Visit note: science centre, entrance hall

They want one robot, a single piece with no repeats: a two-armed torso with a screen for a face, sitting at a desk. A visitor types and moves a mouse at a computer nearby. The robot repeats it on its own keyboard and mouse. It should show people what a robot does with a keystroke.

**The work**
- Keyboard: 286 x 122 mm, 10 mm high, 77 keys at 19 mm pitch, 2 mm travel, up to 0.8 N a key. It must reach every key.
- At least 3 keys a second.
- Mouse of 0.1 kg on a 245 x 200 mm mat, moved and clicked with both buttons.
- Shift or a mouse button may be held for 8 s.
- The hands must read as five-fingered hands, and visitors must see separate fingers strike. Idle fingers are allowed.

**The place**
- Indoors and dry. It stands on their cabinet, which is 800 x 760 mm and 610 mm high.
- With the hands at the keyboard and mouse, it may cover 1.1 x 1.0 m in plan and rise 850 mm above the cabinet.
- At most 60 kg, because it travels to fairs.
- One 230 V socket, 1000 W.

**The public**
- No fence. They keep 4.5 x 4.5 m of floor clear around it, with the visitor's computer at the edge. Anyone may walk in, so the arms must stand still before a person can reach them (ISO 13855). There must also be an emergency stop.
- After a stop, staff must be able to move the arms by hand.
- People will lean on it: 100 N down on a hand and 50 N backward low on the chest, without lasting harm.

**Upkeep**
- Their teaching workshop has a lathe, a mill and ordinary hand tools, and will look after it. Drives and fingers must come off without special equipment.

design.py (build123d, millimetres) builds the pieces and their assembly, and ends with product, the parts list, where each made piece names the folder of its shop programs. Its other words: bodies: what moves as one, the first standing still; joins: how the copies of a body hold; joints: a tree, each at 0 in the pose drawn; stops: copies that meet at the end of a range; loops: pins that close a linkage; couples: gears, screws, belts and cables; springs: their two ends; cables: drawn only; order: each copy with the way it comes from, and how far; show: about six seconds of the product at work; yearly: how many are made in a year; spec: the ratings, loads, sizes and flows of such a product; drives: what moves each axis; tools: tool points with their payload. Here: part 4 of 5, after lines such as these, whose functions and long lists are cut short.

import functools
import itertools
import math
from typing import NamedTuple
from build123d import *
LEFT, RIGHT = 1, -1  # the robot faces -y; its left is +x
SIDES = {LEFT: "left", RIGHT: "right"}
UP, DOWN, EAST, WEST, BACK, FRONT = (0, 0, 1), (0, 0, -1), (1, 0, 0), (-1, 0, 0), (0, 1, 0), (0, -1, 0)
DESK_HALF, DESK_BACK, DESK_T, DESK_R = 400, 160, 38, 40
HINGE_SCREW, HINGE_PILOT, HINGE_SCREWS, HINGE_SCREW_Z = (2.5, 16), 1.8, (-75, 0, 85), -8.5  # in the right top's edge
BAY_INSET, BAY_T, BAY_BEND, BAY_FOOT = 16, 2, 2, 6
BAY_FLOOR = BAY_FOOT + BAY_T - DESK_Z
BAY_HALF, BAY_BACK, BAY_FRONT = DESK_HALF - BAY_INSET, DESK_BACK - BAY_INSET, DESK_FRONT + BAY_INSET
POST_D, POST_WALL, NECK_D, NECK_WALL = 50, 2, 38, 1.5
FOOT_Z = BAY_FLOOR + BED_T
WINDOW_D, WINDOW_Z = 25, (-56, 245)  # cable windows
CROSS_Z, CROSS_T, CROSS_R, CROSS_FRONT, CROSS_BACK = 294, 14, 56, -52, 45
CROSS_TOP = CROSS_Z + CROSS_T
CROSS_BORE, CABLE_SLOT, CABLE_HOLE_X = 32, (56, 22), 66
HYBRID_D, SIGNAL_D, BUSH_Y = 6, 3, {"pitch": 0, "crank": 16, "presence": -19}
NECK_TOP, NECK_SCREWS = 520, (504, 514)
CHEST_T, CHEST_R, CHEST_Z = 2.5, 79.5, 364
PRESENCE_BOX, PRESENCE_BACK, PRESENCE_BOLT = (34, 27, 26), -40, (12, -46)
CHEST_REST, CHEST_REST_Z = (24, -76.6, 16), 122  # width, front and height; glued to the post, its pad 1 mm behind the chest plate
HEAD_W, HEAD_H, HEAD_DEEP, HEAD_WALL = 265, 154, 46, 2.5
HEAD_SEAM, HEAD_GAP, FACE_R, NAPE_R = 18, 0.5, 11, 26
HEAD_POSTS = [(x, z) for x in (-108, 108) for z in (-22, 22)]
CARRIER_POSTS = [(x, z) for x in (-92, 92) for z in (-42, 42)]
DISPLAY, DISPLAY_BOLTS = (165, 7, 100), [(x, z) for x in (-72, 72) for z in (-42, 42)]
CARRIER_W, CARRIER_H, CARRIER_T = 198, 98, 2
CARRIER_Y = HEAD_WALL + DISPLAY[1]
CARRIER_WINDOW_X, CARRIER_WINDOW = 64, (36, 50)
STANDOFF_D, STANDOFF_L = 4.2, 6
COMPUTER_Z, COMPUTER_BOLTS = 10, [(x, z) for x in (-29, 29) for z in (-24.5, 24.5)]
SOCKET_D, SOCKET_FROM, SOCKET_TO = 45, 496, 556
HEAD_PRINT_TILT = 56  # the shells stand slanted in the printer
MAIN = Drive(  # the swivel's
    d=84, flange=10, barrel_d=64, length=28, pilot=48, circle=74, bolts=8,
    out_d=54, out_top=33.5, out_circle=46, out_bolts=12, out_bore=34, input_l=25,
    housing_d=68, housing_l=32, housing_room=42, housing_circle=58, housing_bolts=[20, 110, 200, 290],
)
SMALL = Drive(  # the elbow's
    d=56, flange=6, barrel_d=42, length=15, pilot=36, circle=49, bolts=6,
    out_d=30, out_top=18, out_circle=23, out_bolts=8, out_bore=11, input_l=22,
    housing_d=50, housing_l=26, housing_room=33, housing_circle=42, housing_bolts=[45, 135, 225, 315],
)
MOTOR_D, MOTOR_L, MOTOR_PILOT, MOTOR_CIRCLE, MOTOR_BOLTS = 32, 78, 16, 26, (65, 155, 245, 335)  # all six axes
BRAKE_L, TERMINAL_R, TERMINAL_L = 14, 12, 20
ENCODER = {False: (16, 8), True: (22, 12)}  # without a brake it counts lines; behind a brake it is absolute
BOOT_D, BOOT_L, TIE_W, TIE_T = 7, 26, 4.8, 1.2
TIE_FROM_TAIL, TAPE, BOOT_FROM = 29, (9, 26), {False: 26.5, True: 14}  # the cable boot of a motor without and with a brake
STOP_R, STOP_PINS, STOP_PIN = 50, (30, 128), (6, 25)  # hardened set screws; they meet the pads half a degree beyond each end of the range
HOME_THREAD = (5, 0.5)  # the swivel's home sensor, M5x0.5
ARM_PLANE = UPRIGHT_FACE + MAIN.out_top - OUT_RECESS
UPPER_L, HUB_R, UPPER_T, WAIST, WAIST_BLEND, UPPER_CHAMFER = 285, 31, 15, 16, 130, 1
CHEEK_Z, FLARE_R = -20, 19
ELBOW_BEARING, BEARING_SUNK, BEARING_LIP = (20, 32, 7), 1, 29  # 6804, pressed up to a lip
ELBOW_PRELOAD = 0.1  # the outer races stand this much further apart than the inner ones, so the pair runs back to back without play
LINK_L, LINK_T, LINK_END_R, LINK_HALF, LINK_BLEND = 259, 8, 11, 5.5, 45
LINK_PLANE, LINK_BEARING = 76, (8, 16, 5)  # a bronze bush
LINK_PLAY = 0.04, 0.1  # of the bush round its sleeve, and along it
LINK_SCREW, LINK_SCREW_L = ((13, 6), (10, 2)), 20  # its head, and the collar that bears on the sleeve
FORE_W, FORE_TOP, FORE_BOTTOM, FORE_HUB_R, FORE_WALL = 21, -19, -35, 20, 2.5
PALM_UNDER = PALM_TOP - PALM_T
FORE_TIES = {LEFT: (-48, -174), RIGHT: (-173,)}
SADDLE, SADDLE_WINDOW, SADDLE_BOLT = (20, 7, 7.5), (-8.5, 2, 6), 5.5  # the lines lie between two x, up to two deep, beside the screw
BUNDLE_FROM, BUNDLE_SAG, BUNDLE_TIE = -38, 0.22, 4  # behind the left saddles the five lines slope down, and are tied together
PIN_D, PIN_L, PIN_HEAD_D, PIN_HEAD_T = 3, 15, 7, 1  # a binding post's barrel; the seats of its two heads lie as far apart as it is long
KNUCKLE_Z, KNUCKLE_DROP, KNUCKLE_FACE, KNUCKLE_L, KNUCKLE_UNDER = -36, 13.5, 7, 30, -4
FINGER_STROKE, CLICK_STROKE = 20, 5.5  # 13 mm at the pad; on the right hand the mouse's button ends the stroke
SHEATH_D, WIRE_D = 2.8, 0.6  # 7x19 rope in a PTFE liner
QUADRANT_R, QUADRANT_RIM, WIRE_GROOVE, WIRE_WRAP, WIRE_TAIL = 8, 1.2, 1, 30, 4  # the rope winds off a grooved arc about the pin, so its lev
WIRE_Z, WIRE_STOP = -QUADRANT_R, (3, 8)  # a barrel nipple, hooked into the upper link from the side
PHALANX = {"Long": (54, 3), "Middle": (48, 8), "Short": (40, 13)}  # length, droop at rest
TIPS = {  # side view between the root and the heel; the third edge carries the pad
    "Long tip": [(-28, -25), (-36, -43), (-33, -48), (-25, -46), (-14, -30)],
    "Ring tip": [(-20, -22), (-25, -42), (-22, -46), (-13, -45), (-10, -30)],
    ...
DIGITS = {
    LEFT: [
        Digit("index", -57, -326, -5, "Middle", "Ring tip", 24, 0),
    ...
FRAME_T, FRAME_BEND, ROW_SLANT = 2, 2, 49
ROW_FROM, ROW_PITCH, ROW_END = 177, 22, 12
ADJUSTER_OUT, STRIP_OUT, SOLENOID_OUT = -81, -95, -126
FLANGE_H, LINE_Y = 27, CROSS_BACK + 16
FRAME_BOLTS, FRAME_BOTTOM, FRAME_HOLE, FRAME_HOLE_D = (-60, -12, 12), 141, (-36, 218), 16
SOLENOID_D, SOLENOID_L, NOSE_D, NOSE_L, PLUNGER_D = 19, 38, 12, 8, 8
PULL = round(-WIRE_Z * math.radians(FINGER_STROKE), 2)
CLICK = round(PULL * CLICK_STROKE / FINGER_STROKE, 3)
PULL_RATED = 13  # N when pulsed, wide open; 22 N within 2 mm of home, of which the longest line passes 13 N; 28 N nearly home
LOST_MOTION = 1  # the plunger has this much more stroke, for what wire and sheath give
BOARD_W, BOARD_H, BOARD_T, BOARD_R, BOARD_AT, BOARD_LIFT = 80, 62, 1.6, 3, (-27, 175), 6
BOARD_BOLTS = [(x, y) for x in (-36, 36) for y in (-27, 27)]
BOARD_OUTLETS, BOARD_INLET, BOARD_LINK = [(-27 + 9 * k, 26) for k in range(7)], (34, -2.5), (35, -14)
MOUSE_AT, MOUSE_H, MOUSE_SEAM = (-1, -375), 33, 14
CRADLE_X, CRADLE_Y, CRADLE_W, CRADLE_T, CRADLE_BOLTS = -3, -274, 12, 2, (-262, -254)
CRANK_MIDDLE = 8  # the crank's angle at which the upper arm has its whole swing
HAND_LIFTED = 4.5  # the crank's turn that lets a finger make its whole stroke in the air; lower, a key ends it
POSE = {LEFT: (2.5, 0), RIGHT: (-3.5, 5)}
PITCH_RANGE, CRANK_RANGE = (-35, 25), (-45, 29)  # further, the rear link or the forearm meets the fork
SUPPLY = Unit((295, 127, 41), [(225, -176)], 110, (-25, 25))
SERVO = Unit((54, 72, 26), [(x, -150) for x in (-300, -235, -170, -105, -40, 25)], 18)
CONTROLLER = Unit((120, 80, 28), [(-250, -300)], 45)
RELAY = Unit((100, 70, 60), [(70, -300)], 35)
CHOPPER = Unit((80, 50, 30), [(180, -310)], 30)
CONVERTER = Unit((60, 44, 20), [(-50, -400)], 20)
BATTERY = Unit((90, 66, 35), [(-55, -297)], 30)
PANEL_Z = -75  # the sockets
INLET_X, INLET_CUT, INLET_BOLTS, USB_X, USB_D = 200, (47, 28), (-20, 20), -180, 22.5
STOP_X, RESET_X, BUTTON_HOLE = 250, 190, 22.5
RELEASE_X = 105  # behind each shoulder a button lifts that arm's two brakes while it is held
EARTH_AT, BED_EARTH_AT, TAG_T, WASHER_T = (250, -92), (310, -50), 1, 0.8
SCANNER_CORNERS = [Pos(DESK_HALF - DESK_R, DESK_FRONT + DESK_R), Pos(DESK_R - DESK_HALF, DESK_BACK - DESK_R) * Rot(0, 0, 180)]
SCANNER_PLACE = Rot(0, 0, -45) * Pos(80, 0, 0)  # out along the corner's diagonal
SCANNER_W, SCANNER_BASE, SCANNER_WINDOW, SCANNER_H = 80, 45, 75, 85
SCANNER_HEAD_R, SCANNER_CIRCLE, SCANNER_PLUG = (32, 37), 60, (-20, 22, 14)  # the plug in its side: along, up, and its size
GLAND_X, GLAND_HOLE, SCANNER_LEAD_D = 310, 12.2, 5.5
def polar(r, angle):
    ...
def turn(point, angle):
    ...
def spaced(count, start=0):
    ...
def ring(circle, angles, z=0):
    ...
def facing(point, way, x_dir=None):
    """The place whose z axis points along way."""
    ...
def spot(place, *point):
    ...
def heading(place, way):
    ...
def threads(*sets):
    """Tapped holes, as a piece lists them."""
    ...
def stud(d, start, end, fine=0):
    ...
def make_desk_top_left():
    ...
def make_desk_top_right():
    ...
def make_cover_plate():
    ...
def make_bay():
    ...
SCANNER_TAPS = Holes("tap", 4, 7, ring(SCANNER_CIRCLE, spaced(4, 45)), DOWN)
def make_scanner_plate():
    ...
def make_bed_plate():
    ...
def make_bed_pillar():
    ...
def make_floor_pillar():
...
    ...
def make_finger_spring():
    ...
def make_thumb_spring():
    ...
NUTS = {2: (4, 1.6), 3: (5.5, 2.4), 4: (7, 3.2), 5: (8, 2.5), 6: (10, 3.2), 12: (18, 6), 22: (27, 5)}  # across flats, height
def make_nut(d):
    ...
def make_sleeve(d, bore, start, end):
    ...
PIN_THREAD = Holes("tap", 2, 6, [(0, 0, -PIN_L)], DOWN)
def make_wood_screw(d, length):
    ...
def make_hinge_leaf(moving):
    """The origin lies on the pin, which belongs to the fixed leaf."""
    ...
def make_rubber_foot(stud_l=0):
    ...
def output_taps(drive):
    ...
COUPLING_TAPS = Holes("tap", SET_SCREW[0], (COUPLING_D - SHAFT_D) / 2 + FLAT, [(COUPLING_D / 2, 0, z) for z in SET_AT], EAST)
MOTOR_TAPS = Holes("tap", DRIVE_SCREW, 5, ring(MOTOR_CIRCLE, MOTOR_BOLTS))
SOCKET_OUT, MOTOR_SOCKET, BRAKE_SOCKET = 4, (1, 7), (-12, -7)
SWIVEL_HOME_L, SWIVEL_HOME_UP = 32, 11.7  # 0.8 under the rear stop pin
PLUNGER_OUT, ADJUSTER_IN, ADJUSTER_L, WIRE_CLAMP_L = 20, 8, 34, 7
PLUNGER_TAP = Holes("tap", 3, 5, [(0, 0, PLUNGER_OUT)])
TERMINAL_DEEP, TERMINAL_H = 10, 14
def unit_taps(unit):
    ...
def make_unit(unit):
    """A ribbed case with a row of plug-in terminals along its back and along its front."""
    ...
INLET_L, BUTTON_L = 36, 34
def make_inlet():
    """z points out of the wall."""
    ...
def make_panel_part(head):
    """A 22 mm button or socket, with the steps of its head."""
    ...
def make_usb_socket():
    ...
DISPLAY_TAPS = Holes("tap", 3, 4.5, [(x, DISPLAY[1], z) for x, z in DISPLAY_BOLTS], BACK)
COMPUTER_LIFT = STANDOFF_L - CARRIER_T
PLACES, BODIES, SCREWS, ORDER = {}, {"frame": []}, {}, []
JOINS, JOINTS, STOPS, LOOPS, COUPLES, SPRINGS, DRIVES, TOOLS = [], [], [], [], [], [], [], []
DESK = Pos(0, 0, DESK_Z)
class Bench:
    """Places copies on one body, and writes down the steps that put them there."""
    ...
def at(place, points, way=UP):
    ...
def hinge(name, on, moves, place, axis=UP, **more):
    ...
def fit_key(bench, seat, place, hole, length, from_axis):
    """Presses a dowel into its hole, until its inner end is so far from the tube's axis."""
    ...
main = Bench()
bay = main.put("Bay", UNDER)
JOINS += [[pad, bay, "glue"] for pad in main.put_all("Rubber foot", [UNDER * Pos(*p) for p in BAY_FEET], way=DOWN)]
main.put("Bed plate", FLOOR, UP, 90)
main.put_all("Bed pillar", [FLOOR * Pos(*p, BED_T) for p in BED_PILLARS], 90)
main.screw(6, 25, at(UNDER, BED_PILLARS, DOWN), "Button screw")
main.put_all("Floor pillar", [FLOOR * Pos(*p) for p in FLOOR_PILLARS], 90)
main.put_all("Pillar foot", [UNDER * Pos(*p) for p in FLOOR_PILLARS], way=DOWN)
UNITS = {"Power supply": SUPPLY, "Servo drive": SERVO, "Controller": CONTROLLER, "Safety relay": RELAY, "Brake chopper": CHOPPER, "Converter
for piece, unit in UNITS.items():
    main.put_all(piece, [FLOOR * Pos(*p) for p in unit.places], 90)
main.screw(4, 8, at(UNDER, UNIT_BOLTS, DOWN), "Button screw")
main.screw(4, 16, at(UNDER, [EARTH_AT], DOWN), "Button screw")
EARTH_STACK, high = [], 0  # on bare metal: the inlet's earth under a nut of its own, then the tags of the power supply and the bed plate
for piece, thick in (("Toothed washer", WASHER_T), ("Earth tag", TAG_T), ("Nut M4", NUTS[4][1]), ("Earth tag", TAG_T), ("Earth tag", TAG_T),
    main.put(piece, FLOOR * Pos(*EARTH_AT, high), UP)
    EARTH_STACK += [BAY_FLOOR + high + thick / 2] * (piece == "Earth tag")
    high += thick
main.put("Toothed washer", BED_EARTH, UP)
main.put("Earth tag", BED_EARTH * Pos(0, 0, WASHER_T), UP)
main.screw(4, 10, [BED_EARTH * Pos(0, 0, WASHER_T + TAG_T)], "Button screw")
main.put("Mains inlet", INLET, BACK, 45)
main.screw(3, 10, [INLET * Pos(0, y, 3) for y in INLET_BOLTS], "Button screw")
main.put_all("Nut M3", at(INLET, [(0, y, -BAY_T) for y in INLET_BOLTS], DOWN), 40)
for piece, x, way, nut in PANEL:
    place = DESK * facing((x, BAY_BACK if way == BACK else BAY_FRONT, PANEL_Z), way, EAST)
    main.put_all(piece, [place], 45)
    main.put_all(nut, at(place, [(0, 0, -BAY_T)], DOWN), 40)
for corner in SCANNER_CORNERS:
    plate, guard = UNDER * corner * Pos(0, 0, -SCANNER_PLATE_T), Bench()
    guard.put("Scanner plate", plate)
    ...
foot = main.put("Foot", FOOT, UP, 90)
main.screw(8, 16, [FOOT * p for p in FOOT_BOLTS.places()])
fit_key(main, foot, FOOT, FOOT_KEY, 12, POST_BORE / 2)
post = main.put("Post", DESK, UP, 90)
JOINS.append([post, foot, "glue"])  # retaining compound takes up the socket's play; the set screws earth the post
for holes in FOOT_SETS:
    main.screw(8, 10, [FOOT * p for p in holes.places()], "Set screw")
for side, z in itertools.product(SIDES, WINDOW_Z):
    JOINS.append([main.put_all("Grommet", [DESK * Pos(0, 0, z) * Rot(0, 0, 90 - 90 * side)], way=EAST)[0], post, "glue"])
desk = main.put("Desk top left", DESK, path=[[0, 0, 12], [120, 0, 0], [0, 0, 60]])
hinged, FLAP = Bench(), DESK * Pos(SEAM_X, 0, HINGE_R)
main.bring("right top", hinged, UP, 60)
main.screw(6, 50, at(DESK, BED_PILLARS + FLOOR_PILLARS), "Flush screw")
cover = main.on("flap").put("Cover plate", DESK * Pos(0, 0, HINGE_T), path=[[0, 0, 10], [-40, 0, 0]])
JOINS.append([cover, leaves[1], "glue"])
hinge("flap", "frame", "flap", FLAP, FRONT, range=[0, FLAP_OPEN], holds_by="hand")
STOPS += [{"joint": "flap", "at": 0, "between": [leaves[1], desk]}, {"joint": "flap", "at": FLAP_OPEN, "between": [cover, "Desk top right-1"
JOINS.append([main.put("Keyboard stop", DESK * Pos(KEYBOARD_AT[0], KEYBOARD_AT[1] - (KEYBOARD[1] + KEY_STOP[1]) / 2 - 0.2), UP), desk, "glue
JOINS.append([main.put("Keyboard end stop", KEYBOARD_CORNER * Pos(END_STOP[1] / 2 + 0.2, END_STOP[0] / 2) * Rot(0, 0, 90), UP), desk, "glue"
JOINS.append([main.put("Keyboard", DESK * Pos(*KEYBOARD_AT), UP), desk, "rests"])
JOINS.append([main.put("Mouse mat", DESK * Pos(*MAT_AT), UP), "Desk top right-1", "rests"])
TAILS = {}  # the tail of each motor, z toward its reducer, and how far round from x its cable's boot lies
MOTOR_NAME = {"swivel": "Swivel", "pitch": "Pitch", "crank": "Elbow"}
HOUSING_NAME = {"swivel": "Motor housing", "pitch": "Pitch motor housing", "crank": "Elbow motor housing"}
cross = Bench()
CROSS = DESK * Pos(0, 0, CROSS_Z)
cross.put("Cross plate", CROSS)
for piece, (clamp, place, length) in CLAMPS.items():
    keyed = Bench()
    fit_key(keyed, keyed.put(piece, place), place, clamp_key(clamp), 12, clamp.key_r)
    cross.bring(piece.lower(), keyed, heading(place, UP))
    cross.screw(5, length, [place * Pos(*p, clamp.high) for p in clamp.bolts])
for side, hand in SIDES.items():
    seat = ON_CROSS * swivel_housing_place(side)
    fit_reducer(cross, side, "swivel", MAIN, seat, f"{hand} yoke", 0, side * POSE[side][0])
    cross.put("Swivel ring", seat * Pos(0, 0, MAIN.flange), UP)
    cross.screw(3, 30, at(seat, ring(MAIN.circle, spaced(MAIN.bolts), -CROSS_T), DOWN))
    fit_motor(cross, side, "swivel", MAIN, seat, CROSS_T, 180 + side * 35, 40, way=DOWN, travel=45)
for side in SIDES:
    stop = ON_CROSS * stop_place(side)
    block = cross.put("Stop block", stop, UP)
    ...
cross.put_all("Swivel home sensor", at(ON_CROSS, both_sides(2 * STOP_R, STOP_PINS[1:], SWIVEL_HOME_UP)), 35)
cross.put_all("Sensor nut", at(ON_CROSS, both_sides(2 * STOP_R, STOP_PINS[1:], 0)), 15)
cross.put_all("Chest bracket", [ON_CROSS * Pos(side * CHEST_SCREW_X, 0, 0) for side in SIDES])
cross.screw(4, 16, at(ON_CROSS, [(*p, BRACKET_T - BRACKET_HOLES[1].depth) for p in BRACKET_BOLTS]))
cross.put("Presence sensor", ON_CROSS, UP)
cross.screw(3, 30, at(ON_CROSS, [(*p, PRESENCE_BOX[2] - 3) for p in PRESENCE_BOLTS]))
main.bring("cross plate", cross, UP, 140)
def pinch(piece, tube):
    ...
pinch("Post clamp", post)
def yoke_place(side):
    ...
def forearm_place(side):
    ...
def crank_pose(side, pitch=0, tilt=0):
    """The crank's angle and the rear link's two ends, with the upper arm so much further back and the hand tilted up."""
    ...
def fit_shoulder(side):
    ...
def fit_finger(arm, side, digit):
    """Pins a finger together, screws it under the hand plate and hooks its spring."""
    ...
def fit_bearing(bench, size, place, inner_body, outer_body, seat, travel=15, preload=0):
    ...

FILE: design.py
def fit_arm(side):
    hand, place, fore = SIDES[side], yoke_place(side), forearm_place(side)
    pitch, out = POSE[side][1], heading(place, (side, 0, 0))
    upper_body, fore_body, link_body, crank_body = (f"{hand} {b}" for b in ("upper arm", "forearm", "link", "crank"))
    upper = place * wall_place(side, ARM_PLANE, (0, 0), 270 + pitch)
    hinge(f"{hand} pitch", f"{hand} yoke", upper_body, place * Pos(side * ARM_PLANE, 0, 0), EAST, range=[v - pitch for v in PITCH_RANGE], after={crank_body: round(CRANK_MIDDLE - crank_pose(side)[0], 1)})
    hinge(f"{hand} elbow", upper_body, fore_body, fore, EAST)

    arm = Bench(fore_body)
    forearm = arm.put(f"Forearm {hand}", fore)
    across_elbow = lambda x: fore * facing((side * x, 0, 0), (side, 0, 0))
    races = [fit_bearing(arm, 6804, across_elbow(BEARING_SUNK - FORE_W / 2), upper_body, fore_body, forearm, 25)]
    arm.put("Locating ring", across_elbow(-RACE_GAP / 2), out, 20)
    arm.screw(3, 4, [fore * Pos(0, 0, LOCATING_D / 2 + 4)], "Set screw")
    arm.on(upper_body).put("Distance ring", across_elbow(-RACE_GAP / 2), out, 20)
    races.append(fit_bearing(arm, 6804, across_elbow(RACE_GAP / 2), upper_body, fore_body, forearm, preload=ELBOW_PRELOAD))
    sleeve = arm.on(upper_body).put("Elbow sleeve", across_elbow(FORE_W / 2 - BEARING_SUNK), out, 25)
    JOINS.extend([sleeve, race, "press"] for race in races)
    for digit in DIGITS[side]:
        fit_finger(arm, side, digit)
    arm.put_all("Cable saddle", [fore * Pos(0, y, FORE_BOTTOM) for y in FORE_TIES[side]], 15, DOWN)
    arm.screw(2, 10, at(fore, [(SADDLE_BOLT, y, FORE_BOTTOM - SADDLE[2]) for y in FORE_TIES[side]], DOWN))
    if side == LEFT:
        sag = Pos(0, BUNDLE_FROM, FORE_BOTTOM) * Rot(-math.degrees(math.atan(BUNDLE_SAG)), 0, 0)
        arm.put("Line tie", fore * sag * Pos(0, BUNDLE_TIE - BUNDLE_FROM, 0), in_place="tied")
    else:
        cradle = arm.put("Mouse cradle", fore, DOWN, 60)
        arm.screw(2, 5, at(fore, [(side * CRADLE_X, y, PALM_UNDER - CRADLE_T) for y in CRADLE_BOLTS], DOWN))
        JOINS.append([arm.put("Mouse", fore * Pos(side * MOUSE_AT[0], MOUSE_AT[1], MOUSE_Z), DOWN, 50), cradle, "glue"])  # double-sided tape

    whole = Bench(upper_body)
    whole.put(f"Upper arm {hand}", upper)
    whole.bring(fore_body, arm, path=[[-FORE_SIDE / 2 * v for v in out], [0, 0, -70]])
    shaft = upper * Pos(UPPER_L, 0, CHEEK_Z)
    whole.put_all("Elbow shaft", [shaft], 45, DOWN)
    whole.screw(3, 8, [shaft * p for p in SHAFT_HOLES[1].places()], "Flush screw")
    whole.screw(6, 16, [upper * Pos(UPPER_L, 0, ELBOW_SCREW_Z)], "Flush screw")
    main.bring(f"{hand} arm", whole, path=[[6 * v for v in out], [0, -4, 5], [200 * v for v in out]])
    main.on(upper_body).screw(3, 16, at(upper, ring(MAIN.out_circle, spaced(MAIN.out_bolts), HUB_SEAT)))

    _, pin, foot = crank_pose(side)
    slant = math.degrees(math.atan2(foot[1] - pin[1], foot[0] - pin[0]))
    link_place, link = place * wall_place(side, LINK_PLANE, pin, slant), Bench(link_body)
    rear = link.put("Rear link", link_place)
    for x, body in ((0, crank_body), (LINK_L, fore_body)):
        JOINS.append([link.put_all("Link bush", [link_place * Pos(x, 0, LINK_T - LINK_BEARING[2])], 15)[0], rear, "press"])
        main.on(body).put_all("Link sleeve", [link_place * Pos(x, 0, LINK_T - LINK_BEARING[2] - SLEEVE_SEAT)], 15)
    main.bring(link_body, link, out, 30)
    for x, body in ((0, crank_body), (LINK_L, fore_body)):
        main.on(body).put_all("Link screw", [link_place * Pos(x, 0, LINK_T + LINK_PLAY[1])], LINK_SCREW_L + 2)
    hinge(link_body, crank_body, link_body, place * Pos(side * LINK_PLANE, *pin), EAST)
    LOOPS.append({"between": [link_body, fore_body], "at": spot(place, side * LINK_PLANE, *foot), "axis": heading(place, EAST)})


for side in SIDES:
    fit_shoulder(side)
for side in SIDES:
    fit_arm(side)


# The finger drives
def line_place(side, digit, out):
    x, z = row_point(side, ROW_FROM + ROW_PITCH * digit.slot, out)
    way = row_point(side, 0, 1)
    return DESK * facing((x, LINE_Y, z), (way[0], 0, way[1]), BACK)


bank = Bench()
FRAME = DESK * Pos(0, CROSS_BACK, 0) * Rot(90, 0, 0)
BOARD = DESK * facing((BOARD_AT[0], CROSS_BACK + FRAME_T + BOARD_LIFT, BOARD_AT[1]), BACK, WEST)
DRIVEN = [(side, digit) for side in SIDES for digit in DIGITS[side] if digit.slot >= 0]
JOINS.append([bank.put("Solenoid frame", FRAME), bank.put("Frame grommet", FRAME * Pos(*FRAME_HOLE), BACK), "glue"])
for side, digit in DRIVEN:
    name, seat, flange = f"{SIDES[side]} {digit.name}", line_place(side, digit, SOLENOID_OUT), line_place(side, digit, ADJUSTER_OUT)
    kind = "" if side == LEFT else "Click "
    solenoid, plunger = bank.copy((kind + "solenoid").capitalize(), seat), bank.copy((kind + "plunger").capitalize(), seat, f"{name} plunger")
    bank.step([solenoid, plunger], path=[heading(seat, (0, 0, -PLUNGER_OUT - 1)), [0, 40, 0]])
    bank.put("Solenoid nut", seat * Pos(0, 0, FRAME_T), path=[heading(seat, (0, 0, PLUNGER_OUT)), [0, 40, 0]])
    bank.on(f"{name} plunger").put_all("Wire clamp", [seat * Pos(0, 0, PLUNGER_OUT)], 6)
    bank.put_all("Nut M5", [flange], 10)
    bank.put_all("Adjuster", [flange], 15)
    bank.put("Nut M5", flange * facing((0, 0, -FRAME_T), DOWN), path=[heading(seat, (0, 0, -ADJUSTER_IN)), [0, 40, 0]])
    stroke = {"range": [0, PULL], "after": {"left crank": HAND_LIFTED}} if side == LEFT else {"range": [0, CLICK]}
    JOINTS.append({"name": f"{name} pull", "type": "slide", "on": "frame", "moves": f"{name} plunger", "at": spot(seat, 0, 0, 0), "axis": heading(seat, DOWN), **stroke})
    COUPLES.append({"follows": name, "drive": f"{name} pull", "ratio": round(FINGER_STROKE / PULL, 4), "cable": True})  # without the line's lost motion
    STOPS.append({"joint": f"{name} pull", "at": 0, "between": [plunger, solenoid]})
    DRIVES.append({"joint": f"{name} pull", "by": [solenoid, plunger], "rated": PULL_RATED, "peak": 28, "speed": 60})
bank.put_all("Board post", [BOARD * Pos(*p, -BOARD_LIFT) for p in BOARD_BOLTS], 10)
bank.put_all("Nut M3", at(FRAME, [(*p, 0) for p in BOARD_POSTS]), 10)
bank.put_all("Finger board", [BOARD])
bank.screw(3, 6, [BOARD * Pos(*p, BOARD_T) for p in BOARD_BOLTS], "Button screw")
main.bring("finger drives", bank, BACK, 120)
main.screw(4, 8, at(DESK, [(x, CROSS_BACK + FRAME_T, z) for x, z in FRAME_BOLT_POINTS], BACK))

# Neck, chest and head
pinch("Neck clamp", main.put("Neck", DESK, UP, 130))
CHEST = DESK * Pos(0, 0, CHEST_Z)
chest_rest = main.put("Chest rest", DESK * Pos(0, 0, CHEST_REST_Z), FRONT)
JOINS.append([chest_rest, post, "glue"])
JOINS.append([main.put_all("Stop pad", [DESK * facing((0, CHEST_REST[1], CHEST_REST_Z + CHEST_REST[2] / 2), FRONT, EAST)], 5)[0], chest_rest, "glue"])
main.put("Chest plate", CHEST, path=[[0, -14, 0], [0, 0, 24], [0, -160, 0]])
main.screw(4, 10, [CHEST * p for p in CHEST_HOLES[0].places()])
keyed, PLUG = Bench(), DESK * Pos(0, 0, NECK_TOP)
fit_key(keyed, keyed.put("Head plug", PLUG), PLUG, PLUG_KEY, 8, NECK_D / 2 - 8.2)
main.bring("head plug", keyed, UP)
FACE = DESK * HEAD
SHELL = FACE * Rot(0, -HEAD_PRINT_TILT, 0)
main.put("Head back", SHELL, UP, 50)
main.screw(4, 12, at(DESK, [(0, SOCKET_D / 2 - 0.5, z) for z in NECK_SCREWS], BACK), "Button screw")
face, behind = Bench(), heading(FACE, BACK)
CARRIER = FACE * facing((0, CARRIER_Y, 0), BACK, WEST)
COMPUTER = CARRIER * Pos(0, COMPUTER_Z, CARRIER_T)
shell = face.put("Head front", SHELL)
seats = [(x, HEAD_SEAM + HEAD_GAP, z) for x, z in HEAD_POSTS] + [(x, CARRIER_Y, z) for x, z in CARRIER_POSTS]
JOINS += [[insert, shell, "glue"] for insert in face.put_all("Insert", at(FACE, seats, BACK), 10)]
face.put("Display", FACE * Pos(0, HEAD_WALL, 0), behind)
pressed = Bench()
carrier = pressed.put("Screen carrier", CARRIER)
JOINS += [[standoff, carrier, "press"] for standoff in pressed.put_all("Standoff", [CARRIER * Pos(*p) for p in COMPUTER_POINTS], 10, DOWN)]
face.bring("carrier", pressed, behind)
face.screw(3, 6, [CARRIER * Pos(*p, CARRIER_T) for p in CARRIER_POSTS + DISPLAY_BOLTS], "Button screw")
face.put("Head computer", COMPUTER, behind)
face.screw(2.5, 6, [COMPUTER * Pos(*p, COMPUTER_LIFT + BOARD_T) for p in COMPUTER_BOLTS])
main.bring("face", face, heading(FACE, FRONT), 50)
main.screw(3, 8, at(FACE, [(x, REAR_SEAT, z) for x, z in HEAD_POSTS], BACK))
JOINS += [[bush, "Cross plate-1", "press"] for bush in main.put_all("Cable bush", [CROSS * Pos(side * CABLE_HOLE_X, 0, 0) for side in SIDES], 15, DOWN)]
ORDER += main.steps


# ---------------------------------------------------------------- cables: their ways in the bay
CABLES = []
BLACK, RED, GREY, BLUE, BROWN, EARTH, YELLOW = "black rubber", "#9c1f2b rubber", "grey rubber", "blue rubber", "brown rubber", "#9acd32 rubber", "yellow rubber"


def run(body, place, corners, r):
    """Points with their headings along straight legs between the corners, with a bend of radius r in each, or the widest that fits."""
    points = [Vector(spot(place, *c)) for c in corners]
    legs = [b - a for a, b in zip(points, points[1:])]
    wants = [0, *(r * math.tan(math.radians(a.get_angle(b) / 2)) for a, b in zip(legs, legs[1:])), 0]
    shares = [min(1, leg.length / (a + b or 1)) for leg, a, b in zip(legs, wants, wants[1:])]
    marks = [(points[0], legs[0])]
    for k in range(1, len(legs)):
        trim = wants[k] * min(shares[k - 1], shares[k])
        marks += [(points[k] - legs[k - 1].normalized() * trim, legs[k - 1]), (points[k] + legs[k].normalized() * trim, legs[k])]
    marks.append((points[-1], legs[-1]))
    kept = [m for m, after in zip(marks, marks[1:]) if (after[0] - m[0]).length > 0.3] + marks[-1:]
    return [[body, [round(v, 2) for v in point], [round(v, 4) for v in way.normalized()]] for point, way in kept]


def cable(d, finish, *runs):
    CABLES.append({"d": d, "finish": finish, "through": [mark for part in runs for mark in part]})


def fixed(d, finish, corners, r=None):
    cable(d, finish, run("frame", DESK, corners, r or 4 * d))


def terminal(unit, way, x, out, k=0):
    """A terminal in the back (1) or front (-1) row of a unit, and the point so far straight out of it."""
    cx, cy = unit.places[k]
    return [(cx + x, cy + way * (unit.size[1] / 2 + d), BAY_FLOOR + TERMINAL_H / 2) for d in (0, out)]


def tag(centre, z, angle, out):
    """The rim of an earth tag, and the point so far from its middle."""
    return [(centre[0] + x, centre[1] + y, z) for x, y in (polar(4.5, angle), polar(out, angle))]


def link(d, finish, start, end, between=()):
    fixed(d, finish, [*start, *between, *end[::-1]])


# Mains, and the wiring on the bay's floor
CORE_D, BUS_D, PAIR_D, LEAD_D = 2.6, 4.5, 4, 1.6  # 1, 6 and 2 x 1 mm2; a lead is 0.6 mm2 in PTFE, and a signal cable has cores of 0.14 to 0.25
INLET_BACK = BAY_BACK - INLET_L
for finish, x in ((BROWN, -9), (BLUE, 0)):
    link(CORE_D, finish, [(INLET_X + x, y, PANEL_Z) for y in (INLET_BACK, -50)], terminal(SUPPLY, 1, x - 20, 30))
link(CORE_D, EARTH, [(INLET_X + 9, y, PANEL_Z) for y in (INLET_BACK, -50)], tag(EARTH_AT, EARTH_STACK[0], 180, 28))
link(CORE_D, EARTH, tag(EARTH_AT, EARTH_STACK[1], 0, 15), terminal(SUPPLY, 1, 65, 18))
link(CORE_D, EARTH, tag(EARTH_AT, EARTH_STACK[2], 20, 16), tag(BED_EARTH_AT, FOOT_Z + WASHER_T + TAG_T / 2, 230, 30))
for finish, k in ((RED, 0), (BLACK, 1)):
    fixed(BUS_D, finish, [terminal(SUPPLY, -1, 8 * k - 121, 0)[0], terminal(RELAY, 1, 34 + 8 * k, 0)[0]])
for k in range(len(SERVO.places)):
    link(PAIR_D, BLACK, terminal(RELAY, 1, 7 * k - 42, 20 + 6 * k), terminal(SERVO, -1, 0, 59 - 6 * k if k < 5 else 16, k))
    link(SIGNAL_D, GREY, terminal(SERVO, -1, 19, 13, k - 1) if k else terminal(CONTROLLER, 1, -55, 20), terminal(SERVO, -1, -19, 13, k))
link(PAIR_D, BLACK, terminal(RELAY, -1, -40, 21), terminal(CONVERTER, 1, 18, 22))
link(PAIR_D, BLACK, terminal(RELAY, -1, -46, 13), terminal(BATTERY, -1, 30, 18))
link(PAIR_D, BLACK, terminal(BATTERY, -1, -30, 18), terminal(CONTROLLER, -1, 50, 13))
link(PAIR_D, BLACK, terminal(RELAY, -1, 44, 14), terminal(CHOPPER, -1, -25, 14))
link(SIGNAL_D, GREY, terminal(RELAY, -1, -25, 115), terminal(CONTROLLER, -1, 35, 110), [(25, -470, BAY_FLOOR + 7), (-195, -470, BAY_FLOOR + 7)])
for finish, x, socket, out in ((YELLOW, STOP_X + 4, 36, 40), (YELLOW, STOP_X - 4, 29, 44), (BLACK, RESET_X, 22, 48)):  # each channel of the stop button has its own sheath
    link(PAIR_D, finish, [(x, BAY_FRONT + y, PANEL_Z) for y in (BUTTON_L, 90)], terminal(RELAY, -1, socket, out))
SCANNER_WAYS = [  # from the gland to the safety relay
    [(GLAND_X, -400, PANEL_Z + 16), (82, -400, PANEL_Z + 16), *terminal(RELAY, -1, 12, 22)[::-1]],
    [(-GLAND_X - 55, 60, PANEL_Z + 8), (-GLAND_X - 55, -400, PANEL_Z + 8), (60, -400, PANEL_Z + 8), *terminal(RELAY, -1, -10, 22)[::-1]],
]
for corner, inside in zip(SCANNER_CORNERS, SCANNER_WAYS):
    along, up, plug = SCANNER_PLUG
    tip, bow = (spot(corner * SCANNER_PLACE, along, -SCANNER_W / 2 - plug - out, BAY_FLOOR - BAY_T + up) for out in (0, 20))
    x, y, _ = spot(corner, GLAND_X - DESK_HALF + DESK_R, 20)
    fixed(SCANNER_LEAD_D, YELLOW, [tip, bow, (x, bow[1], PANEL_Z), (x, y, PANEL_Z), *inside])
for side, drives in ((RIGHT, (0, 1)), (LEFT, (4, 5))):
    for k, lane in zip(drives, (-3, 3)):
        x, end, y = side * RELEASE_X + lane, terminal(SERVO, 1, 20, 14, k), -58 - lane
        link(SIGNAL_D, GREY, [(x, BAY_BACK - BUTTON_L, PANEL_Z), (x, y, PANEL_Z)], end, [(end[0][0], y, PANEL_Z)])
link(PAIR_D, GREY, [(USB_X, BAY_BACK - y, PANEL_Z) for y in (BUTTON_L, 60)], terminal(CONTROLLER, -1, -50, 25), [(-335, 40, PANEL_Z), (-335, -290, PANEL_Z), (-345, -365, BAY_FLOOR + 7)])


def up_the_post(side, y, layer):
    """In at the lower window and out at the upper one. Layer 0 is the middle of the windows, 1 the inside of both bends, -1 the outside."""
    x = side * {1: 13, 0: 7.5, -1: 2.2}[layer]
    return [(x, y, WINDOW_Z[0] + 6 * layer), (x, y, WINDOW_Z[1] - 6 * layer)]


def to_the_post(start, side, y, layer, lane):
    """From a terminal up to the height of the lower window, and over the units to it."""
    (x, y0, _), z = start[1], WINDOW_Z[0] + 6 * layer
    return [*start, (x, y0, z), (side * lane, -60, z), (side * lane, y, z)]


def round_motor(*marks):
    """Corners by their distance from the motor's skin, their angle and their height over its tail."""
    return [(*polar(MOTOR_D / 2 + out, angle), z) for out, angle, z in marks]


def boot_end(side, axis, place, z):
    tail, clock = TAILS[side, axis]
    return spot(place.inverse() * tail, *round_motor((BOOT_D / 2, clock, z))[0])


def wire_swivel(side, start, y):
    (tail, clock), low, (d, length) = TAILS[side, "swivel"], BOOT_FROM[False], ENCODER[False]
    top, end = (boot_end(side, "swivel", DESK, z) for z in (low + BOOT_L, low))
    fixed(HYBRID_D, BLACK, [*start, *up_the_post(side, y, 0), (side * 55, y, WINDOW_Z[1]), (side * 95, top[1], top[2] + 20), (*top[:2], top[2] + 20), end], 19)
    for finish, x, turned, deep in ((RED, TERMINAL_R, 4, 28), (BLACK, -TERMINAL_R, -4, 31)):
        down = round_motor((BOOT_D / 2, clock + turned, low), (BOOT_D / 2, clock + turned, 0), (BOOT_D + 2, clock + turned, -deep))
        cable(LEAD_D, finish, run("frame", tail, [*down, (x, 0, -deep), (x, 0, -TERMINAL_L)], 10))
    encoder = round_motor((BOOT_D / 2 - 1.5, clock, low), (BOOT_D / 2 - 1.5, clock, -length / 2), ((d - MOTOR_D) / 2, clock, -length / 2))
    cable(LEAD_D, GREY, run("frame", tail, encoder, 6))
    x, back, _ = about_swivel(side, 2 * STOP_R, STOP_PINS[1:], 0)[0]
    beside = (end[0] - side * 2, end[1])
    fixed(LEAD_D, GREY, [(x, back, CROSS_TOP + SWIVEL_HOME_UP - SWIVEL_HOME_L), (x, back, 255), (x, end[1] + 6, 235), (x, end[1] + 6, end[2] - 10), (*beside, end[2] - 10), (*beside, end[2])], 7)


def wire_yoke_motor(side, axis, start, y, bow):
    """The hybrid cable is gripped in the cross plate and swings in a free bow to the boot. Its own leads turn back from there to the motor's sockets."""
    (tail, clock), yoke, place = TAILS[side, axis], f"{SIDES[side]} yoke", yoke_place(side)
    top, (d, length) = BOOT_FROM[True] + BOOT_L, ENCODER[True]
    rise = [(side * x, *p) for x, *p in [(30, y, WINDOW_Z[1]), (CABLE_HOLE_X, BUSH_Y[axis], WINDOW_Z[1]), (CABLE_HOLE_X, BUSH_Y[axis], CROSS_TOP + 14), bow]]
    inward = [boot_end(side, axis, place, z) for z in (-12, top)]
    cable(HYBRID_D, BLACK, run("frame", DESK, [*start, *up_the_post(side, y, 0), *rise[not y:]], 19), run(yoke, place, inward, 19))
    way, brake_z, encoder_z = math.copysign(1, clock), sum(BRAKE_SOCKET) / 2, -BRAKE_L - length / 2
    for finish, (out, aside), lane, bow_out, ends in (  # where it leaves the boot, the angle and distance at which it runs back, and its last corners
        (RED, (-1.8, -3), 8, 2, [(2, 8, MOTOR_SOCKET[1])]),
        (BLACK, (-1.8, 3), -8, 2, [(2, -8, MOTOR_SOCKET[1])]),
        (GREY, (1.8, -3), 0, 10, [(10, 0, brake_z), (SOCKET_OUT, 0, brake_z)]),
        (GREY, (1.8, 3), -12, 10, [(10, -12, brake_z), (10, 0, encoder_z), ((d - MOTOR_D) / 2 + SOCKET_OUT, 0, encoder_z)]),
    ):
        leave, over = (BOOT_D / 2 + out, clock + way * aside), top + 8 + aside * 2 / 3
        corners = [(*leave, top), (*leave, over), (bow_out + 2, (clock + way * lane) / 2, over), (bow_out, way * lane, over), *[(o, way * angle, z) for o, angle, z in ends]]
        cable(LEAD_D, finish, run(yoke, tail, round_motor(*corners), 6))


for side, first in ((RIGHT, 0), (LEFT, 3)):
    starts = [to_the_post(terminal(SERVO, 1, 0, 20, first + (2 - k if side == RIGHT else k)), side, y, 0, 48 + 7 * k) for k, y in enumerate((-6.5, 0, 6.5))]
    wire_swivel(side, starts[0], -6.5)
    wire_yoke_motor(side, "pitch", starts[1], 0, (44, 4, 340))
    wire_yoke_motor(side, "crank", starts[2], 6.5, (36, 58, 330))

# Finger board, presence sensor and head
BEHIND = LINE_Y + 20


def on_board(pad, lane):
    x, y, z = spot(DESK.inverse() * BOARD, *pad, BOARD_T)
    return [(x, lane, z), (x, y, z)]


for d, start, y, pad, x in ((PAIR_D, terminal(RELAY, 1, 10, 14), -2.5, BOARD_INLET, 2.2), (SIGNAL_D, terminal(CONTROLLER, 1, 50, 14), 2.5, BOARD_LINK, -2.2)):
    hole = [(FRAME_HOLE[0] + x, v, FRAME_HOLE[1]) for v in (28, BEHIND - 2 * x)]
    fixed(d, GREY, [*to_the_post(start, RIGHT, y, 1, 48 - x), *up_the_post(RIGHT, y, 1), (hole[0][0] - 6, y, WINDOW_Z[1] - 6), *hole, *on_board(pad, BEHIND - 2 * x)], 12.5)
for k, (side, digit) in enumerate(sorted(DRIVEN, key=lambda d: -d[0] * (1 + d[1].slot))):
    tail = [spot(DESK.inverse() * line_place(side, digit, SOLENOID_OUT - SOLENOID_L - out), 0, 0, 0) for out in (0, 8)]
    lane = BEHIND + 8 + 3 * abs(k - 4)
    fixed(2.2, RED, [*tail, (tail[1][0], lane, tail[1][2]), *on_board(BOARD_OUTLETS[k], lane)], 7.5)
EYE_OUT = (PRESENCE_BOX[0] / 2, PRESENCE_BACK - 20, CROSS_TOP + 18)
fixed(SIGNAL_D, GREY, [*to_the_post(terminal(CONTROLLER, 1, 40, 14), LEFT, -2.5, 1, 48), *up_the_post(LEFT, -2.5, 1), (45, -2.5, WINDOW_Z[1] - 6), (CABLE_HOLE_X, BUSH_Y["presence"], WINDOW_Z[1] - 6),
                       (CABLE_HOLE_X, BUSH_Y["presence"], EYE_OUT[2]), (55, *EYE_OUT[1:]), EYE_OUT], 12)


def in_head(*corners):
    return [spot(HEAD, *c) for c in corners]


PORT_Y, PORT_Z = CARRIER_Y + CARRIER_T + COMPUTER_LIFT + BOARD_T + 3, COMPUTER_Z - 28
for side, start, end in (
    (RIGHT, terminal(CONVERTER, 1, 0, 16), in_head((-2.2, PORT_Y, -42), (-2.2, PORT_Y, PORT_Z))),
    (LEFT, terminal(CONTROLLER, 1, 30, 14), in_head((6, 22, -40), (76, 25, -40), (76, 25, COMPUTER_Z - 18), (54, 25, COMPUTER_Z - 18))),
):
    foot = up_the_post(side, 0, -1)[0]
    fixed(PAIR_D, BLACK if side == RIGHT else BLUE, [*to_the_post(start, side, 0, -1, 44), foot, (*foot[:2], NECK_TOP + 13), *end], 13)
fixed(SIGNAL_D, BLACK, in_head((-16, PORT_Y, PORT_Z), (-16, PORT_Y, -31), (-4, 14, -46), (CARRIER_WINDOW_X, 14, -46), (CARRIER_WINDOW_X, 14, -18)), 10)

# The Bowden lines: a steel wire from each plunger to its finger, in a lined sheath from the adjuster to the knuckle.
# The loop behind the elbow is the slack for the whole reach. No line turns through more than 330 degrees: at a friction of 0.09 it passes 60% of the pull.
LINE_LANES = {  # outward, and the layer in the saddles
    LEFT: {"thumb": (-6.4, 1), "index": (-6.4, 0), "middle": (-3.25, 0), "ring": (-0.1, 0), "little": (-0.1, 1)},
    RIGHT: {"index": (0.1, 0), "middle": (3.25, 0)},
}
LINE_DETOURS = {(LEFT, "middle"): [(-11, -252, -41)], (RIGHT, "index"): [(-14, -264, -42)]}  # past the thumb's riser and the mouse's cradle


def bowden(side, digit):
    hand, fore, k, (lane, layer) = SIDES[side], forearm_place(side), digit.slot, LINE_LANES[side][digit.name]
    knuckle = lambda y, z=WIRE_Z: spot(knuckle_place(side, digit), 0, y, z)
    leave = lambda body, start, end: run(body, line_place(side, digit, 0), [(0, 0, start), (0, 0, end)], 0)
    z = FORE_BOTTOM - (layer + 0.5) * SADDLE_WINDOW[2] / 2
    if side == LEFT:
        loop = [(-72 + 3 * k, 96 - 3 * k, -8 + 15 * k), (-72 + 7 * k, 140 - k, -33 + 6 * k), (-38 + 6 * k, 126, -72 - k - 8 * layer - 6 * (k == 4)), *[(lane, y, z - BUNDLE_SAG * (y - BUNDLE_FROM)) for y in (BUNDLE_TIE + 14, BUNDLE_FROM)]]
    else:
        loop = [(-46, 92, 14 * k - 10), (lane - 22, 100 + 3 * k, -54), (lane, -20, -50 - k), (lane, -90, -48 - k), (lane, -150, z)]
    under = [(side * x, *p) for x, *p in [*loop, (lane, FORE_TIES[side][-1] - 20, z), *LINE_DETOURS.get((side, digit.name), [])]]
    along = lambda y: run(f"{hand} forearm", fore, [*under, knuckle(KNUCKLE_L + (13 if digit.name == "thumb" else 8)), knuckle(y)], 32)
    mouth, clamped = ADJUSTER_OUT + ADJUSTER_L, SOLENOID_OUT + PLUNGER_OUT + 1
    cable(SHEATH_D, BLACK, leave("frame", mouth - 13.5, mouth + 2), along(KNUCKLE_L - 6.5))
    pulled = leave(f"{hand} {digit.name} plunger", clamped, clamped + 2)[:1]
    wound = [knuckle(*turn((y, WIRE_Z), -WIRE_WRAP)) for y in (0, -WIRE_TAIL - WIRE_STOP[0] / 2)]
    cable(WIRE_D, "stainless steel", pulled, leave("frame", ADJUSTER_OUT - ADJUSTER_IN, mouth + 2), along(0), run(f"{hand} {digit.name}", fore, wound, 0))


for side, digit in DRIVEN:
    bowden(side, digit)


def made(piece, material, finish, **more):
    return {piece: {"folder": piece.lower().replace(" ", "_"), "material": material, "finish": finish, **more}}


def bought(piece, name, finish, grams=None, **more):
    return {piece: {"bought": name, "finish": finish, **({"grams": grams} if grams else {}), **more}}


def nut_thread(d, pitch):
    return [{"male": False, "d": d, "pitch": pitch, "from": [0, 0, 0], "to": [0, 0, NUTS[d][1]]}]


AL, HARD_AL, SHEET_AL, STAINLESS = "aluminium 6061-T6", "aluminium 7075-T6", "aluminium 5052-H32", "stainless steel 304"
WHITE, DESK_GREY = "#f1f1f1 plastic", "#565a5b paint"
STANDARD = {"Screw": "ISO4762", "Button screw": "ISO7380", "Flush screw": "ISO10642", "Set screw": "ISO4026"}
PIECES = {}
for names, material, finish in (
    (["Desk top left", "Desk top right"], "MDF", DESK_GREY),
    (["Cover plate"], SHEET_AL, DESK_GREY),
    (["Bay"], SHEET_AL, "white paint"),
    (["Chest plate"], SHEET_AL, "#dcdad6 paint"),  # a single one is beaten over a wooden former
    (["Screen carrier", "Mouse cradle", "Scanner plate"], SHEET_AL, "aluminium"),
    (["Bed plate", "Bed pillar", "Floor pillar", "Keyboard stop", "Keyboard end stop", "Stop block", "Cross plate", "Post clamp", "Neck clamp", "Chest bracket", "Chest rest", "Head plug", *HOUSING_NAME.values(), "Swivel ring", "Pitch ring"], AL, "aluminium"),
    (["Yoke left", "Yoke right", "Crank", "Rear link", "Upper arm left", "Upper arm right", "Forearm left", "Forearm right"], HARD_AL, "aluminium"),
    (["Foot"], "mild steel S235", "zinc steel"),
    (["Post", "Neck", "Solenoid frame", "Finger spring", "Thumb spring"], STAINLESS, "stainless steel"),
    (["Elbow shaft", "Elbow sleeve", "Distance ring", "Locating ring", "Link sleeve", "Knuckle dowel"], "stainless steel 303", "stainless steel"),
    (["Head front", "Head back"], "resin", "#e6e6e8 paint"),
    (["Knuckle", "Thumb knuckle left", "Thumb knuckle right", *TIPS, *[f"{p} {link} link" for p in PHALANX for link in ("upper", "lower")]], "resin", WHITE),
    (["Crank guard left", "Crank guard right"], "PA12", "#b4b6b8 plastic"),
    (["Cable bush"], "rubber", "black rubber"),
    (["Finger board"], "FR4", "green"),
):
    for piece in names:
        PIECES |= made(piece, material, finish)

for piece, holes, sizes in (("Cross plate", CROSS_HOLES, (5,)), *[(f"Yoke {hand}", yoke_holes(side), (6,)) for side, hand in SIDES.items()], *[(f"Forearm {hand}", forearm_holes(side), (2,)) for side, hand in SIDES.items()]):
    PIECES[piece]["threads"] = threads(*[h for h in holes if h.kind == "tap" and h.d in sizes])  # these take lock nuts too
for piece, (kind, d, length) in SCREWS.items():
    PIECES |= bought(piece, f"{STANDARD[kind]} M{d}x{length}", "blackened steel" if kind == "Set screw" else "stainless steel")
INPUT_TYPE = "input shaft type: closed back, wave generator in two preloaded 686 ball bearings"
for size, drive, name, grams in (
    ("", MAIN, f"strain wave reducer size 17, 100:1, {INPUT_TYPE}, sealed crossed-roller output bearing", (330, 150, 45)),
    ("Elbow ", SMALL, f"flat strain wave reducer size 14, 100:1, 19 Nm peak, {INPUT_TYPE}, sealed crossed-roller output bearing for 41 Nm of tilt", (155, 70, 20)),
):
    PIECES |= bought((size + "reducer").capitalize(), name, "blackened steel", grams[0], material="steel")
    PIECES |= bought((size + "reducer output").capitalize(), name, "steel", grams[1], material="steel", threads=threads(output_taps(drive)))
    for part, weight in (("wave generator", grams[2]), ("input bearing outer", 2), ("input bearing inner", 1)):
        PIECES |= bought((size + part).capitalize(), name, "steel", weight, material="steel")
for kind in MOTOR_NAME.values():
    braked = kind != "Swivel"
    name = "DC servo motor 32 x 78, 24 V 60 W 85 mNm, with " + ("power-off brake 0.2 Nm and multi-turn absolute encoder" if braked else "encoder 1024 lines")
    PIECES |= bought(f"{kind} motor", name, "#9a8f7d paint", 200, material="steel", threads=threads(MOTOR_TAPS))
    PIECES |= bought(f"{kind} rotor", name, "steel", 70, material="steel")
    PIECES |= bought(f"{kind} encoder", name, "dark grey plastic", 12 if braked else 7)
    PIECES |= bought(f"{kind} brake", name, "blackened steel", 50, material="steel") if braked else {}
PIECES |= bought("Bearing 6804 outer", "BEARING 6804", "steel") | bought("Bearing 6804 inner", "BEARING 6804", "steel")
for piece, name, finish, grams in (
    ("Power supply", "enclosed power supply 230 V to 24 V 40 A 1000 W", "aluminium", 1950),
    ("Servo drive", "DC servo drive 24 V 5 A, 15 A peak, with its own logic supply, SSI and line encoder and home inputs, brake output with hand release input, and CAN", "dark grey plastic", 110),
    ("Controller", "real-time controller 24 V 5 W with USB, CAN, RS-485, Ethernet and fused 24 V outputs for sensors and drive logic", "blue plastic", 180),
    ("Safety relay", "safety relay 24 V, PL d, with three two-channel inputs (one with monitored reset, two with automatic), cross-fault detection, two 40 A contactors in series delayed by 0.15 s, and fused distribution", "yellow plastic", 620),
    ("Brake chopper", "shunt regulator 24 V, clamps at 27 V, 25 W, 700 W peak", "aluminium", 150),
    ("Converter", "DC converter 24 V to 5 V 6 A", "aluminium", 80),
    ("Battery", "24 V buffer battery 17 Wh, 2 A, with charger, shuts off 20 minutes after its supply fails", "dark grey plastic", 250),
):
    PIECES |= bought(piece, name, finish, grams, threads=threads(unit_taps(UNITS[piece])))
PANEL_THREAD = [{"male": True, "d": 22, "pitch": 1, "from": [0, 0, 0], "to": [0, 0, -12]}]
for size, pull in (("", PULL), ("Click ", CLICK)):
    name = f"tubular pull solenoid 19 x 38, stroke {pull + LOST_MOTION:.1f}, 24 V 70 W at 10% duty, with captive plunger and 130 C thermal cut-out"
    PIECES |= bought((size + "solenoid").capitalize(), name, "zinc steel", 68, material="steel", threads=[stud(NOSE_D, [0, 0, 0], [0, 0, NOSE_L])])
    PIECES |= bought((size + "plunger").capitalize(), name, "steel", 15, material="steel", threads=threads(PLUNGER_TAP))
for entry in (
    bought("Mains inlet", "IEC 60320 C14 mains inlet 250 V 10 A with switch and 6.3 A fuse", "black plastic", 45),
    bought("Stop button", "emergency stop button 22 mm, latching, two break contacts 24 V", "red plastic", 50, threads=PANEL_THREAD),
    bought("Reset button", "push button 22 mm, one make contact 24 V", "blue plastic", 25, threads=PANEL_THREAD),
    bought("Release button", "shrouded push button 22 mm, spring return, two make contacts 24 V 1 A", "yellow plastic", 30, threads=PANEL_THREAD),
    bought("Safety scanner", "safety laser scanner 24 V 4 W, IEC 61496 type 3, PL d, 270 degrees, 3 m protective field, two OSSD outputs", "dark grey plastic", 650, threads=threads(SCANNER_TAPS)),
    bought("Gland", "cable gland M12x1.5 for 3 to 6.5 mm", "black plastic", 4, material="PA6", threads=[stud(12, [0, 0, 0], [0, 0, -10], 1.5)]),
    bought("Gland nut", "ISO4035 M12x1.5", "zinc steel"),
    bought("USB socket", "USB-B panel socket 22 mm", "black plastic", 20, threads=PANEL_THREAD),
    bought("Panel nut", "panel nut M22x1", "black plastic", 3, threads=nut_thread(22, 1)),
    bought("Earth tag", "ring terminal M4", "brass", 0.4, material="brass"),
    bought("Toothed washer", "toothed lock washer DIN 6798 A 4.3", "stainless steel", 0.2, material="stainless steel"),
    bought("Nut M2", "ISO4032 M2", "stainless steel"),
    bought("Nut M3", "ISO4032 M3", "stainless steel"),
    bought("Nut M4", "ISO4032 M4", "stainless steel"),
    bought("Nut M5", "ISO4035 M5", "stainless steel"),
    bought("Nut M6", "ISO4035 M6", "stainless steel"),
    bought("Dowel 4x8", "ISO2338 4x8", "stainless steel"),
    bought("Dowel 4x12", "ISO2338 4x12", "stainless steel"),
    bought("Insert", "INSERT M3x4", "brass"),
    *[bought(piece, "piano hinge 30 x 260, 0.8 thick", "stainless steel", 28, material="stainless steel") for piece in ("Hinge leaf", "Hinge wing")],
    bought("Wood screw", "WOOD {}x{}".format(*HINGE_SCREW), "zinc steel"),
    bought("Rubber foot", f"FOOT 20x{BAY_FOOT}", "black rubber"),
    bought("Pillar foot", "machine foot 20 x 6 with M6 x 12 stud", "black plastic", 6, threads=[stud(6, [0, 0, 0], [0, 0, 12])]),
    bought("Grommet", "edge grommet for a 25 mm hole", "black rubber", 1, material="rubber"),
    bought("Frame grommet", "edge grommet for a 16 mm hole", "black rubber", 0.3, material="rubber"),
    bought("Standoff", f"STANDOFF M2.5x{STANDOFF_L}", "stainless steel"),
    bought("Stop pad", "self-adhesive urethane pad 10 x 8 x 3, 95 Shore A", "black rubber", 0.3, material="rubber"),
    bought("Swivel home sensor", "inductive sensor M5x0.5 x 32, 24 V, 1.5 mm on steel", "stainless steel", 5, threads=[stud(HOME_THREAD[0], [0, 0, 0], [0, 0, -SWIVEL_HOME_L], HOME_THREAD[1])]),
    bought("Sensor nut", "ISO4035 M5x0.5", "stainless steel"),
    bought("Presence sensor", "optical presence sensor 24 V 0.5 W", "black plastic", 25),
    bought("Motor tape", "polyimide tape 17 wide", "#b8860b plastic", 0.3),
    bought("Spade plug", "insulated spade receptacle 2.8 x 0.5", "#e7a3ad plastic", 0.6),
    bought("Coupling", "bellows coupling 15 x 22, bores 6 and 6, 0.5 Nm, 0.15 mm offset", "stainless steel", 8, threads=threads(COUPLING_TAPS)),
    bought("Cable boot", "heat-shrink breakout boot 7 x 26", "black rubber", 1),
    bought("Cable tie", "nylon cable tie 4.8 x 160", "black plastic", 1, material="PA6"),
    bought("Line tie", "nylon cable tie 3.6 x 100", "black plastic", 0.3, material="PA6"),
    bought("Cable saddle", "half cable saddle 20 x 7 for one M2 screw", "black plastic", 0.6, material="PA6"),
    bought("Binding post", f"brass binding post barrel {PIN_D} x {PIN_L}, M2", "brass", 1, material="brass", threads=threads(PIN_THREAD)),
    bought("Binding screw", "binding post screw M2x5, 7 mm head", "stainless steel", 0.4, material="stainless steel", threads=[stud(2, [0, 0, 0], [0, 0, -5])]),
    bought("Post spacer", "round spacer 4 x 8 for M2", "stainless steel", 0.6, material="stainless steel"),
    bought("Finger pad", "self-adhesive silicone pad 5 x 1", "white rubber", 0.03, material="silicone"),
    bought("Wire clamp", "screw clamp for 0.6 mm wire rope, with M3 stud", "zinc steel", 2, material="steel", threads=[stud(3, [0, 0, 0], [0, 0, -4])]),
    bought("Wire stop", "barrel nipple 3 x 8 for 0.6 mm wire rope", "brass", 0.45, material="brass"),
    bought("Link screw", "stepped socket screw M6x20 with a 10 x 2 collar and a 13 x 6 head", "stainless steel", 11, material="stainless steel", threads=[stud(6, [0, 0, 0], [0, 0, -LINK_SCREW_L])]),
    bought("Link bush", "bronze bush 8 x 16 x 5, turned to order", "brass", 6.6),
    bought("Solenoid nut", "ISO4035 M12x1", "zinc steel"),
    bought("Adjuster", "Bowden barrel adjuster M5", "black plastic", 4, threads=[stud(5, [0, 0, 11], [0, 0, -ADJUSTER_IN])]),
    bought("Board post", "hexagon spacer M3 x 6, male and female", "brass", 1, material="brass", threads=[stud(3, [0, 0, 0], [0, 0, -6]), {"male": False, "d": 3, "pitch": 0.5, "from": [0, 0, BOARD_LIFT], "to": [0, 0, 1]}]),
    bought("Display", "7 inch LCD module 165 x 100, 5 V 3 W", "#383b3a plastic", 200, threads=threads(DISPLAY_TAPS)),
    bought("Head computer", "single-board computer 85 x 56, 5 V 4 W", "green plastic", 48),
    bought("Keyboard", "compact wireless keyboard, 19 mm pitch", "#262626 plastic", 280, prop=True),
    bought("Mouse", "wireless mouse", "black plastic", 80),
    bought("Mouse mat", "mouse mat 245 x 200 x 2", "#333333 rubber", 70, prop=True),
):
    PIECES |= entry

HAND_REACH = 400


def reach(side, swivel, pitch, lift):
    sunk = elbow_at(side)[1] - turn(elbow_at(side), pitch)[1]
    crank = crank_pose(side, pitch, math.degrees(math.asin((lift + sunk) / HAND_REACH)))[0] - crank_pose(side)[0]
    return {f"{SIDES[side]} swivel": swivel, f"{SIDES[side]} pitch": pitch, f"{SIDES[side]} crank": round(crank, 1)}


def visit(left, right, seconds, *fingers):
    pose = reach(LEFT, *left) | reach(RIGHT, *right)
    strikes = [{"move": pose | {f"{finger} pull": pull}, "seconds": 0.12} for finger in fingers for pull in (PULL if finger.startswith("left") else CLICK, 0)]
    return [{"move": pose, "seconds": seconds}, *strikes]


SHOW = [
    *visit((-4, -2, 9.4), (5, -5, 0.5), 0.5, "left ring", "left index", "right index"),
    *visit((-17, -6, 7.8), (11, 3, 0.5), 0.6, "left middle", "right middle"),
    *visit((-7, -11, 13), (-2, -7, 0.5), 0.5, "left thumb"),
    *visit((-10, -5, 2.2), (2, -3, 0.5), 0.4, "left little"),
    *visit((22, -22, 90), (8, 6, 25), 1.2),
    *visit((0, 0, 14), (0, 0, 3), 1),
    *visit((0, 0, 0), (0, 0, 0), 0.3),
]

if __name__ == "__main__":

    def copies(piece, shape):
        return [place * shape for place in PLACES[piece]]

    assembly = Compound(children=[
        *copies("Bay", make_bay()),  # Bay
        *copies("Scanner plate", make_scanner_plate()),  # Scanner plate
        *copies("Bed plate", make_bed_plate()),  # Bed plate
        *copies("Bed pillar", make_bed_pillar()),  # Bed pillar
        *copies("Floor pillar", make_floor_pillar()),  # Floor pillar
        *copies("Foot", make_foot()),  # Foot
        *copies("Post", make_post()),  # Post
        *copies("Desk top right", make_desk_top_right()),  # Desk top right
        *copies("Desk top left", make_desk_top_left()),  # Desk top left
        *copies("Cover plate", make_cover_plate()),  # Cover plate
        *copies("Keyboard stop", make_keyboard_stop()),  # Keyboard stop
        *copies("Keyboard end stop", make_keyboard_end_stop()),  # Keyboard end stop
        *copies("Cross plate", make_cross_plate()),  # Cross plate
        *copies("Post clamp", make_post_clamp()),  # Post clamp
        *copies("Neck clamp", make_neck_clamp()),  # Neck clamp
        *copies("Swivel ring", make_swivel_ring()),  # Swivel ring
        *copies("Motor housing", make_motor_housing()),  # Motor housing
        *copies("Stop block", make_stop_block()),  # Stop block
        *copies("Cable bush", make_cable_bush()),  # Cable bush
        *copies("Chest bracket", make_chest_bracket()),  # Chest bracket
        *copies("Chest rest", make_chest_rest()),  # Chest rest
        *copies("Yoke left", make_yoke_left()),  # Yoke left
        *copies("Pitch ring", make_pitch_ring()),  # Pitch ring
        *copies("Pitch motor housing", make_pitch_motor_housing()),  # Pitch motor housing
        *copies("Elbow motor housing", make_elbow_motor_housing()),  # Elbow motor housing
        *copies("Crank", make_crank()),  # Crank
        *copies("Yoke right", make_yoke_right()),  # Yoke right
        *copies("Crank guard left", make_crank_guard_left()),  # Crank guard left
        *copies("Crank guard right", make_crank_guard_right()),  # Crank guard right
        *copies("Forearm left", make_forearm_left()),  # Forearm left
        *copies("Locating ring", make_locating_ring()),  # Locating ring
        *copies("Distance ring", make_distance_ring()),  # Distance ring
        *copies("Elbow sleeve", make_elbow_sleeve()),  # Elbow sleeve
        *copies("Knuckle", make_knuckle()),  # Knuckle
        *copies("Knuckle dowel", make_knuckle_dowel()),  # Knuckle dowel
        *copies("Middle upper link", make_middle_upper_link()),  # Middle upper link
        *copies("Middle lower link", make_middle_lower_link()),  # Middle lower link
        *copies("Ring tip", make_ring_tip()),  # Ring tip
        *copies("Finger spring", make_finger_spring()),  # Finger spring
        *copies("Long upper link", make_long_upper_link()),  # Long upper link
        *copies("Long lower link", make_long_lower_link()),  # Long lower link
        *copies("Long tip", make_long_tip()),  # Long tip
        *copies("Little tip", make_little_tip()),  # Little tip
        *copies("Thumb knuckle left", make_thumb_knuckle_left()),  # Thumb knuckle left
        *copies("Space tip", make_space_tip()),  # Space tip
        *copies("Thumb spring", make_thumb_spring()),  # Thumb spring
        *copies("Upper arm left", make_upper_arm_left()),  # Upper arm left
        *copies("Elbow shaft", make_elbow_shaft()),  # Elbow shaft
        *copies("Rear link", make_rear_link()),  # Rear link
        *copies("Link sleeve", make_link_sleeve()),  # Link sleeve
        *copies("Forearm right", make_forearm_right()),  # Forearm right
        *copies("Mouse tip", make_mouse_tip()),  # Mouse tip
        *copies("Short upper link", make_short_upper_link()),  # Short upper link
        *copies("Short lower link", make_short_lower_link()),  # Short lower link
        *copies("Thumb knuckle right", make_thumb_knuckle_right()),  # Thumb knuckle right
        *copies("Thumb tip", make_thumb_tip()),  # Thumb tip
        *copies("Mouse cradle", make_mouse_cradle()),  # Mouse cradle
        *copies("Upper arm right", make_upper_arm_right()),  # Upper arm right
        *copies("Solenoid frame", make_solenoid_frame()),  # Solenoid frame
        *copies("Finger board", make_finger_board()),  # Finger board
        *copies("Neck", make_neck()),  # Neck
        *copies("Chest plate", make_chest_plate()),  # Chest plate
        *copies("Head plug", make_head_plug()),  # Head plug
        *copies("Head back", make_head_back()),  # Head back
        *copies("Head front", make_head_front()),  # Head front
        *copies("Screen carrier", make_screen_carrier()),  # Screen carrier
        *copies("Hinge leaf", make_hinge_leaf(False)),  # Hinge leaf
        *copies("Hinge wing", make_hinge_leaf(True)),  # Hinge wing
        *copies("Wood screw", make_wood_screw(*HINGE_SCREW)),  # Wood screw
        *copies("Rubber foot", make_rubber_foot()),  # Rubber foot
        *copies("Pillar foot", make_rubber_foot(12)),  # Pillar foot
        *copies("Power supply", make_unit(SUPPLY)),  # Power supply
        *copies("Servo drive", make_unit(SERVO)),  # Servo drive
        *copies("Controller", make_unit(CONTROLLER)),  # Controller
        *copies("Safety relay", make_unit(RELAY)),  # Safety relay
        *copies("Brake chopper", make_unit(CHOPPER)),  # Brake chopper
        *copies("Converter", make_unit(CONVERTER)),  # Converter
        *copies("Battery", make_unit(BATTERY)),  # Battery
        *copies("Toothed washer", make_sleeve(8, 4.3, 0, WASHER_T)),  # Toothed washer
        *copies("Earth tag", make_sleeve(9, 4.3, 0, TAG_T)),  # Earth tag
        *copies("Nut M4", make_nut(4)),  # Nut M4
        *copies("Mains inlet", make_inlet()),  # Mains inlet
        *copies("Nut M3", make_nut(3)),  # Nut M3
        *copies("USB socket", make_usb_socket()),  # USB socket
        *copies("Panel nut", make_nut(22)),  # Panel nut
        *copies("Stop button", make_panel_part([(29, 0, 8), (20, 8, 16), (40, 16, 28)])),  # Stop button
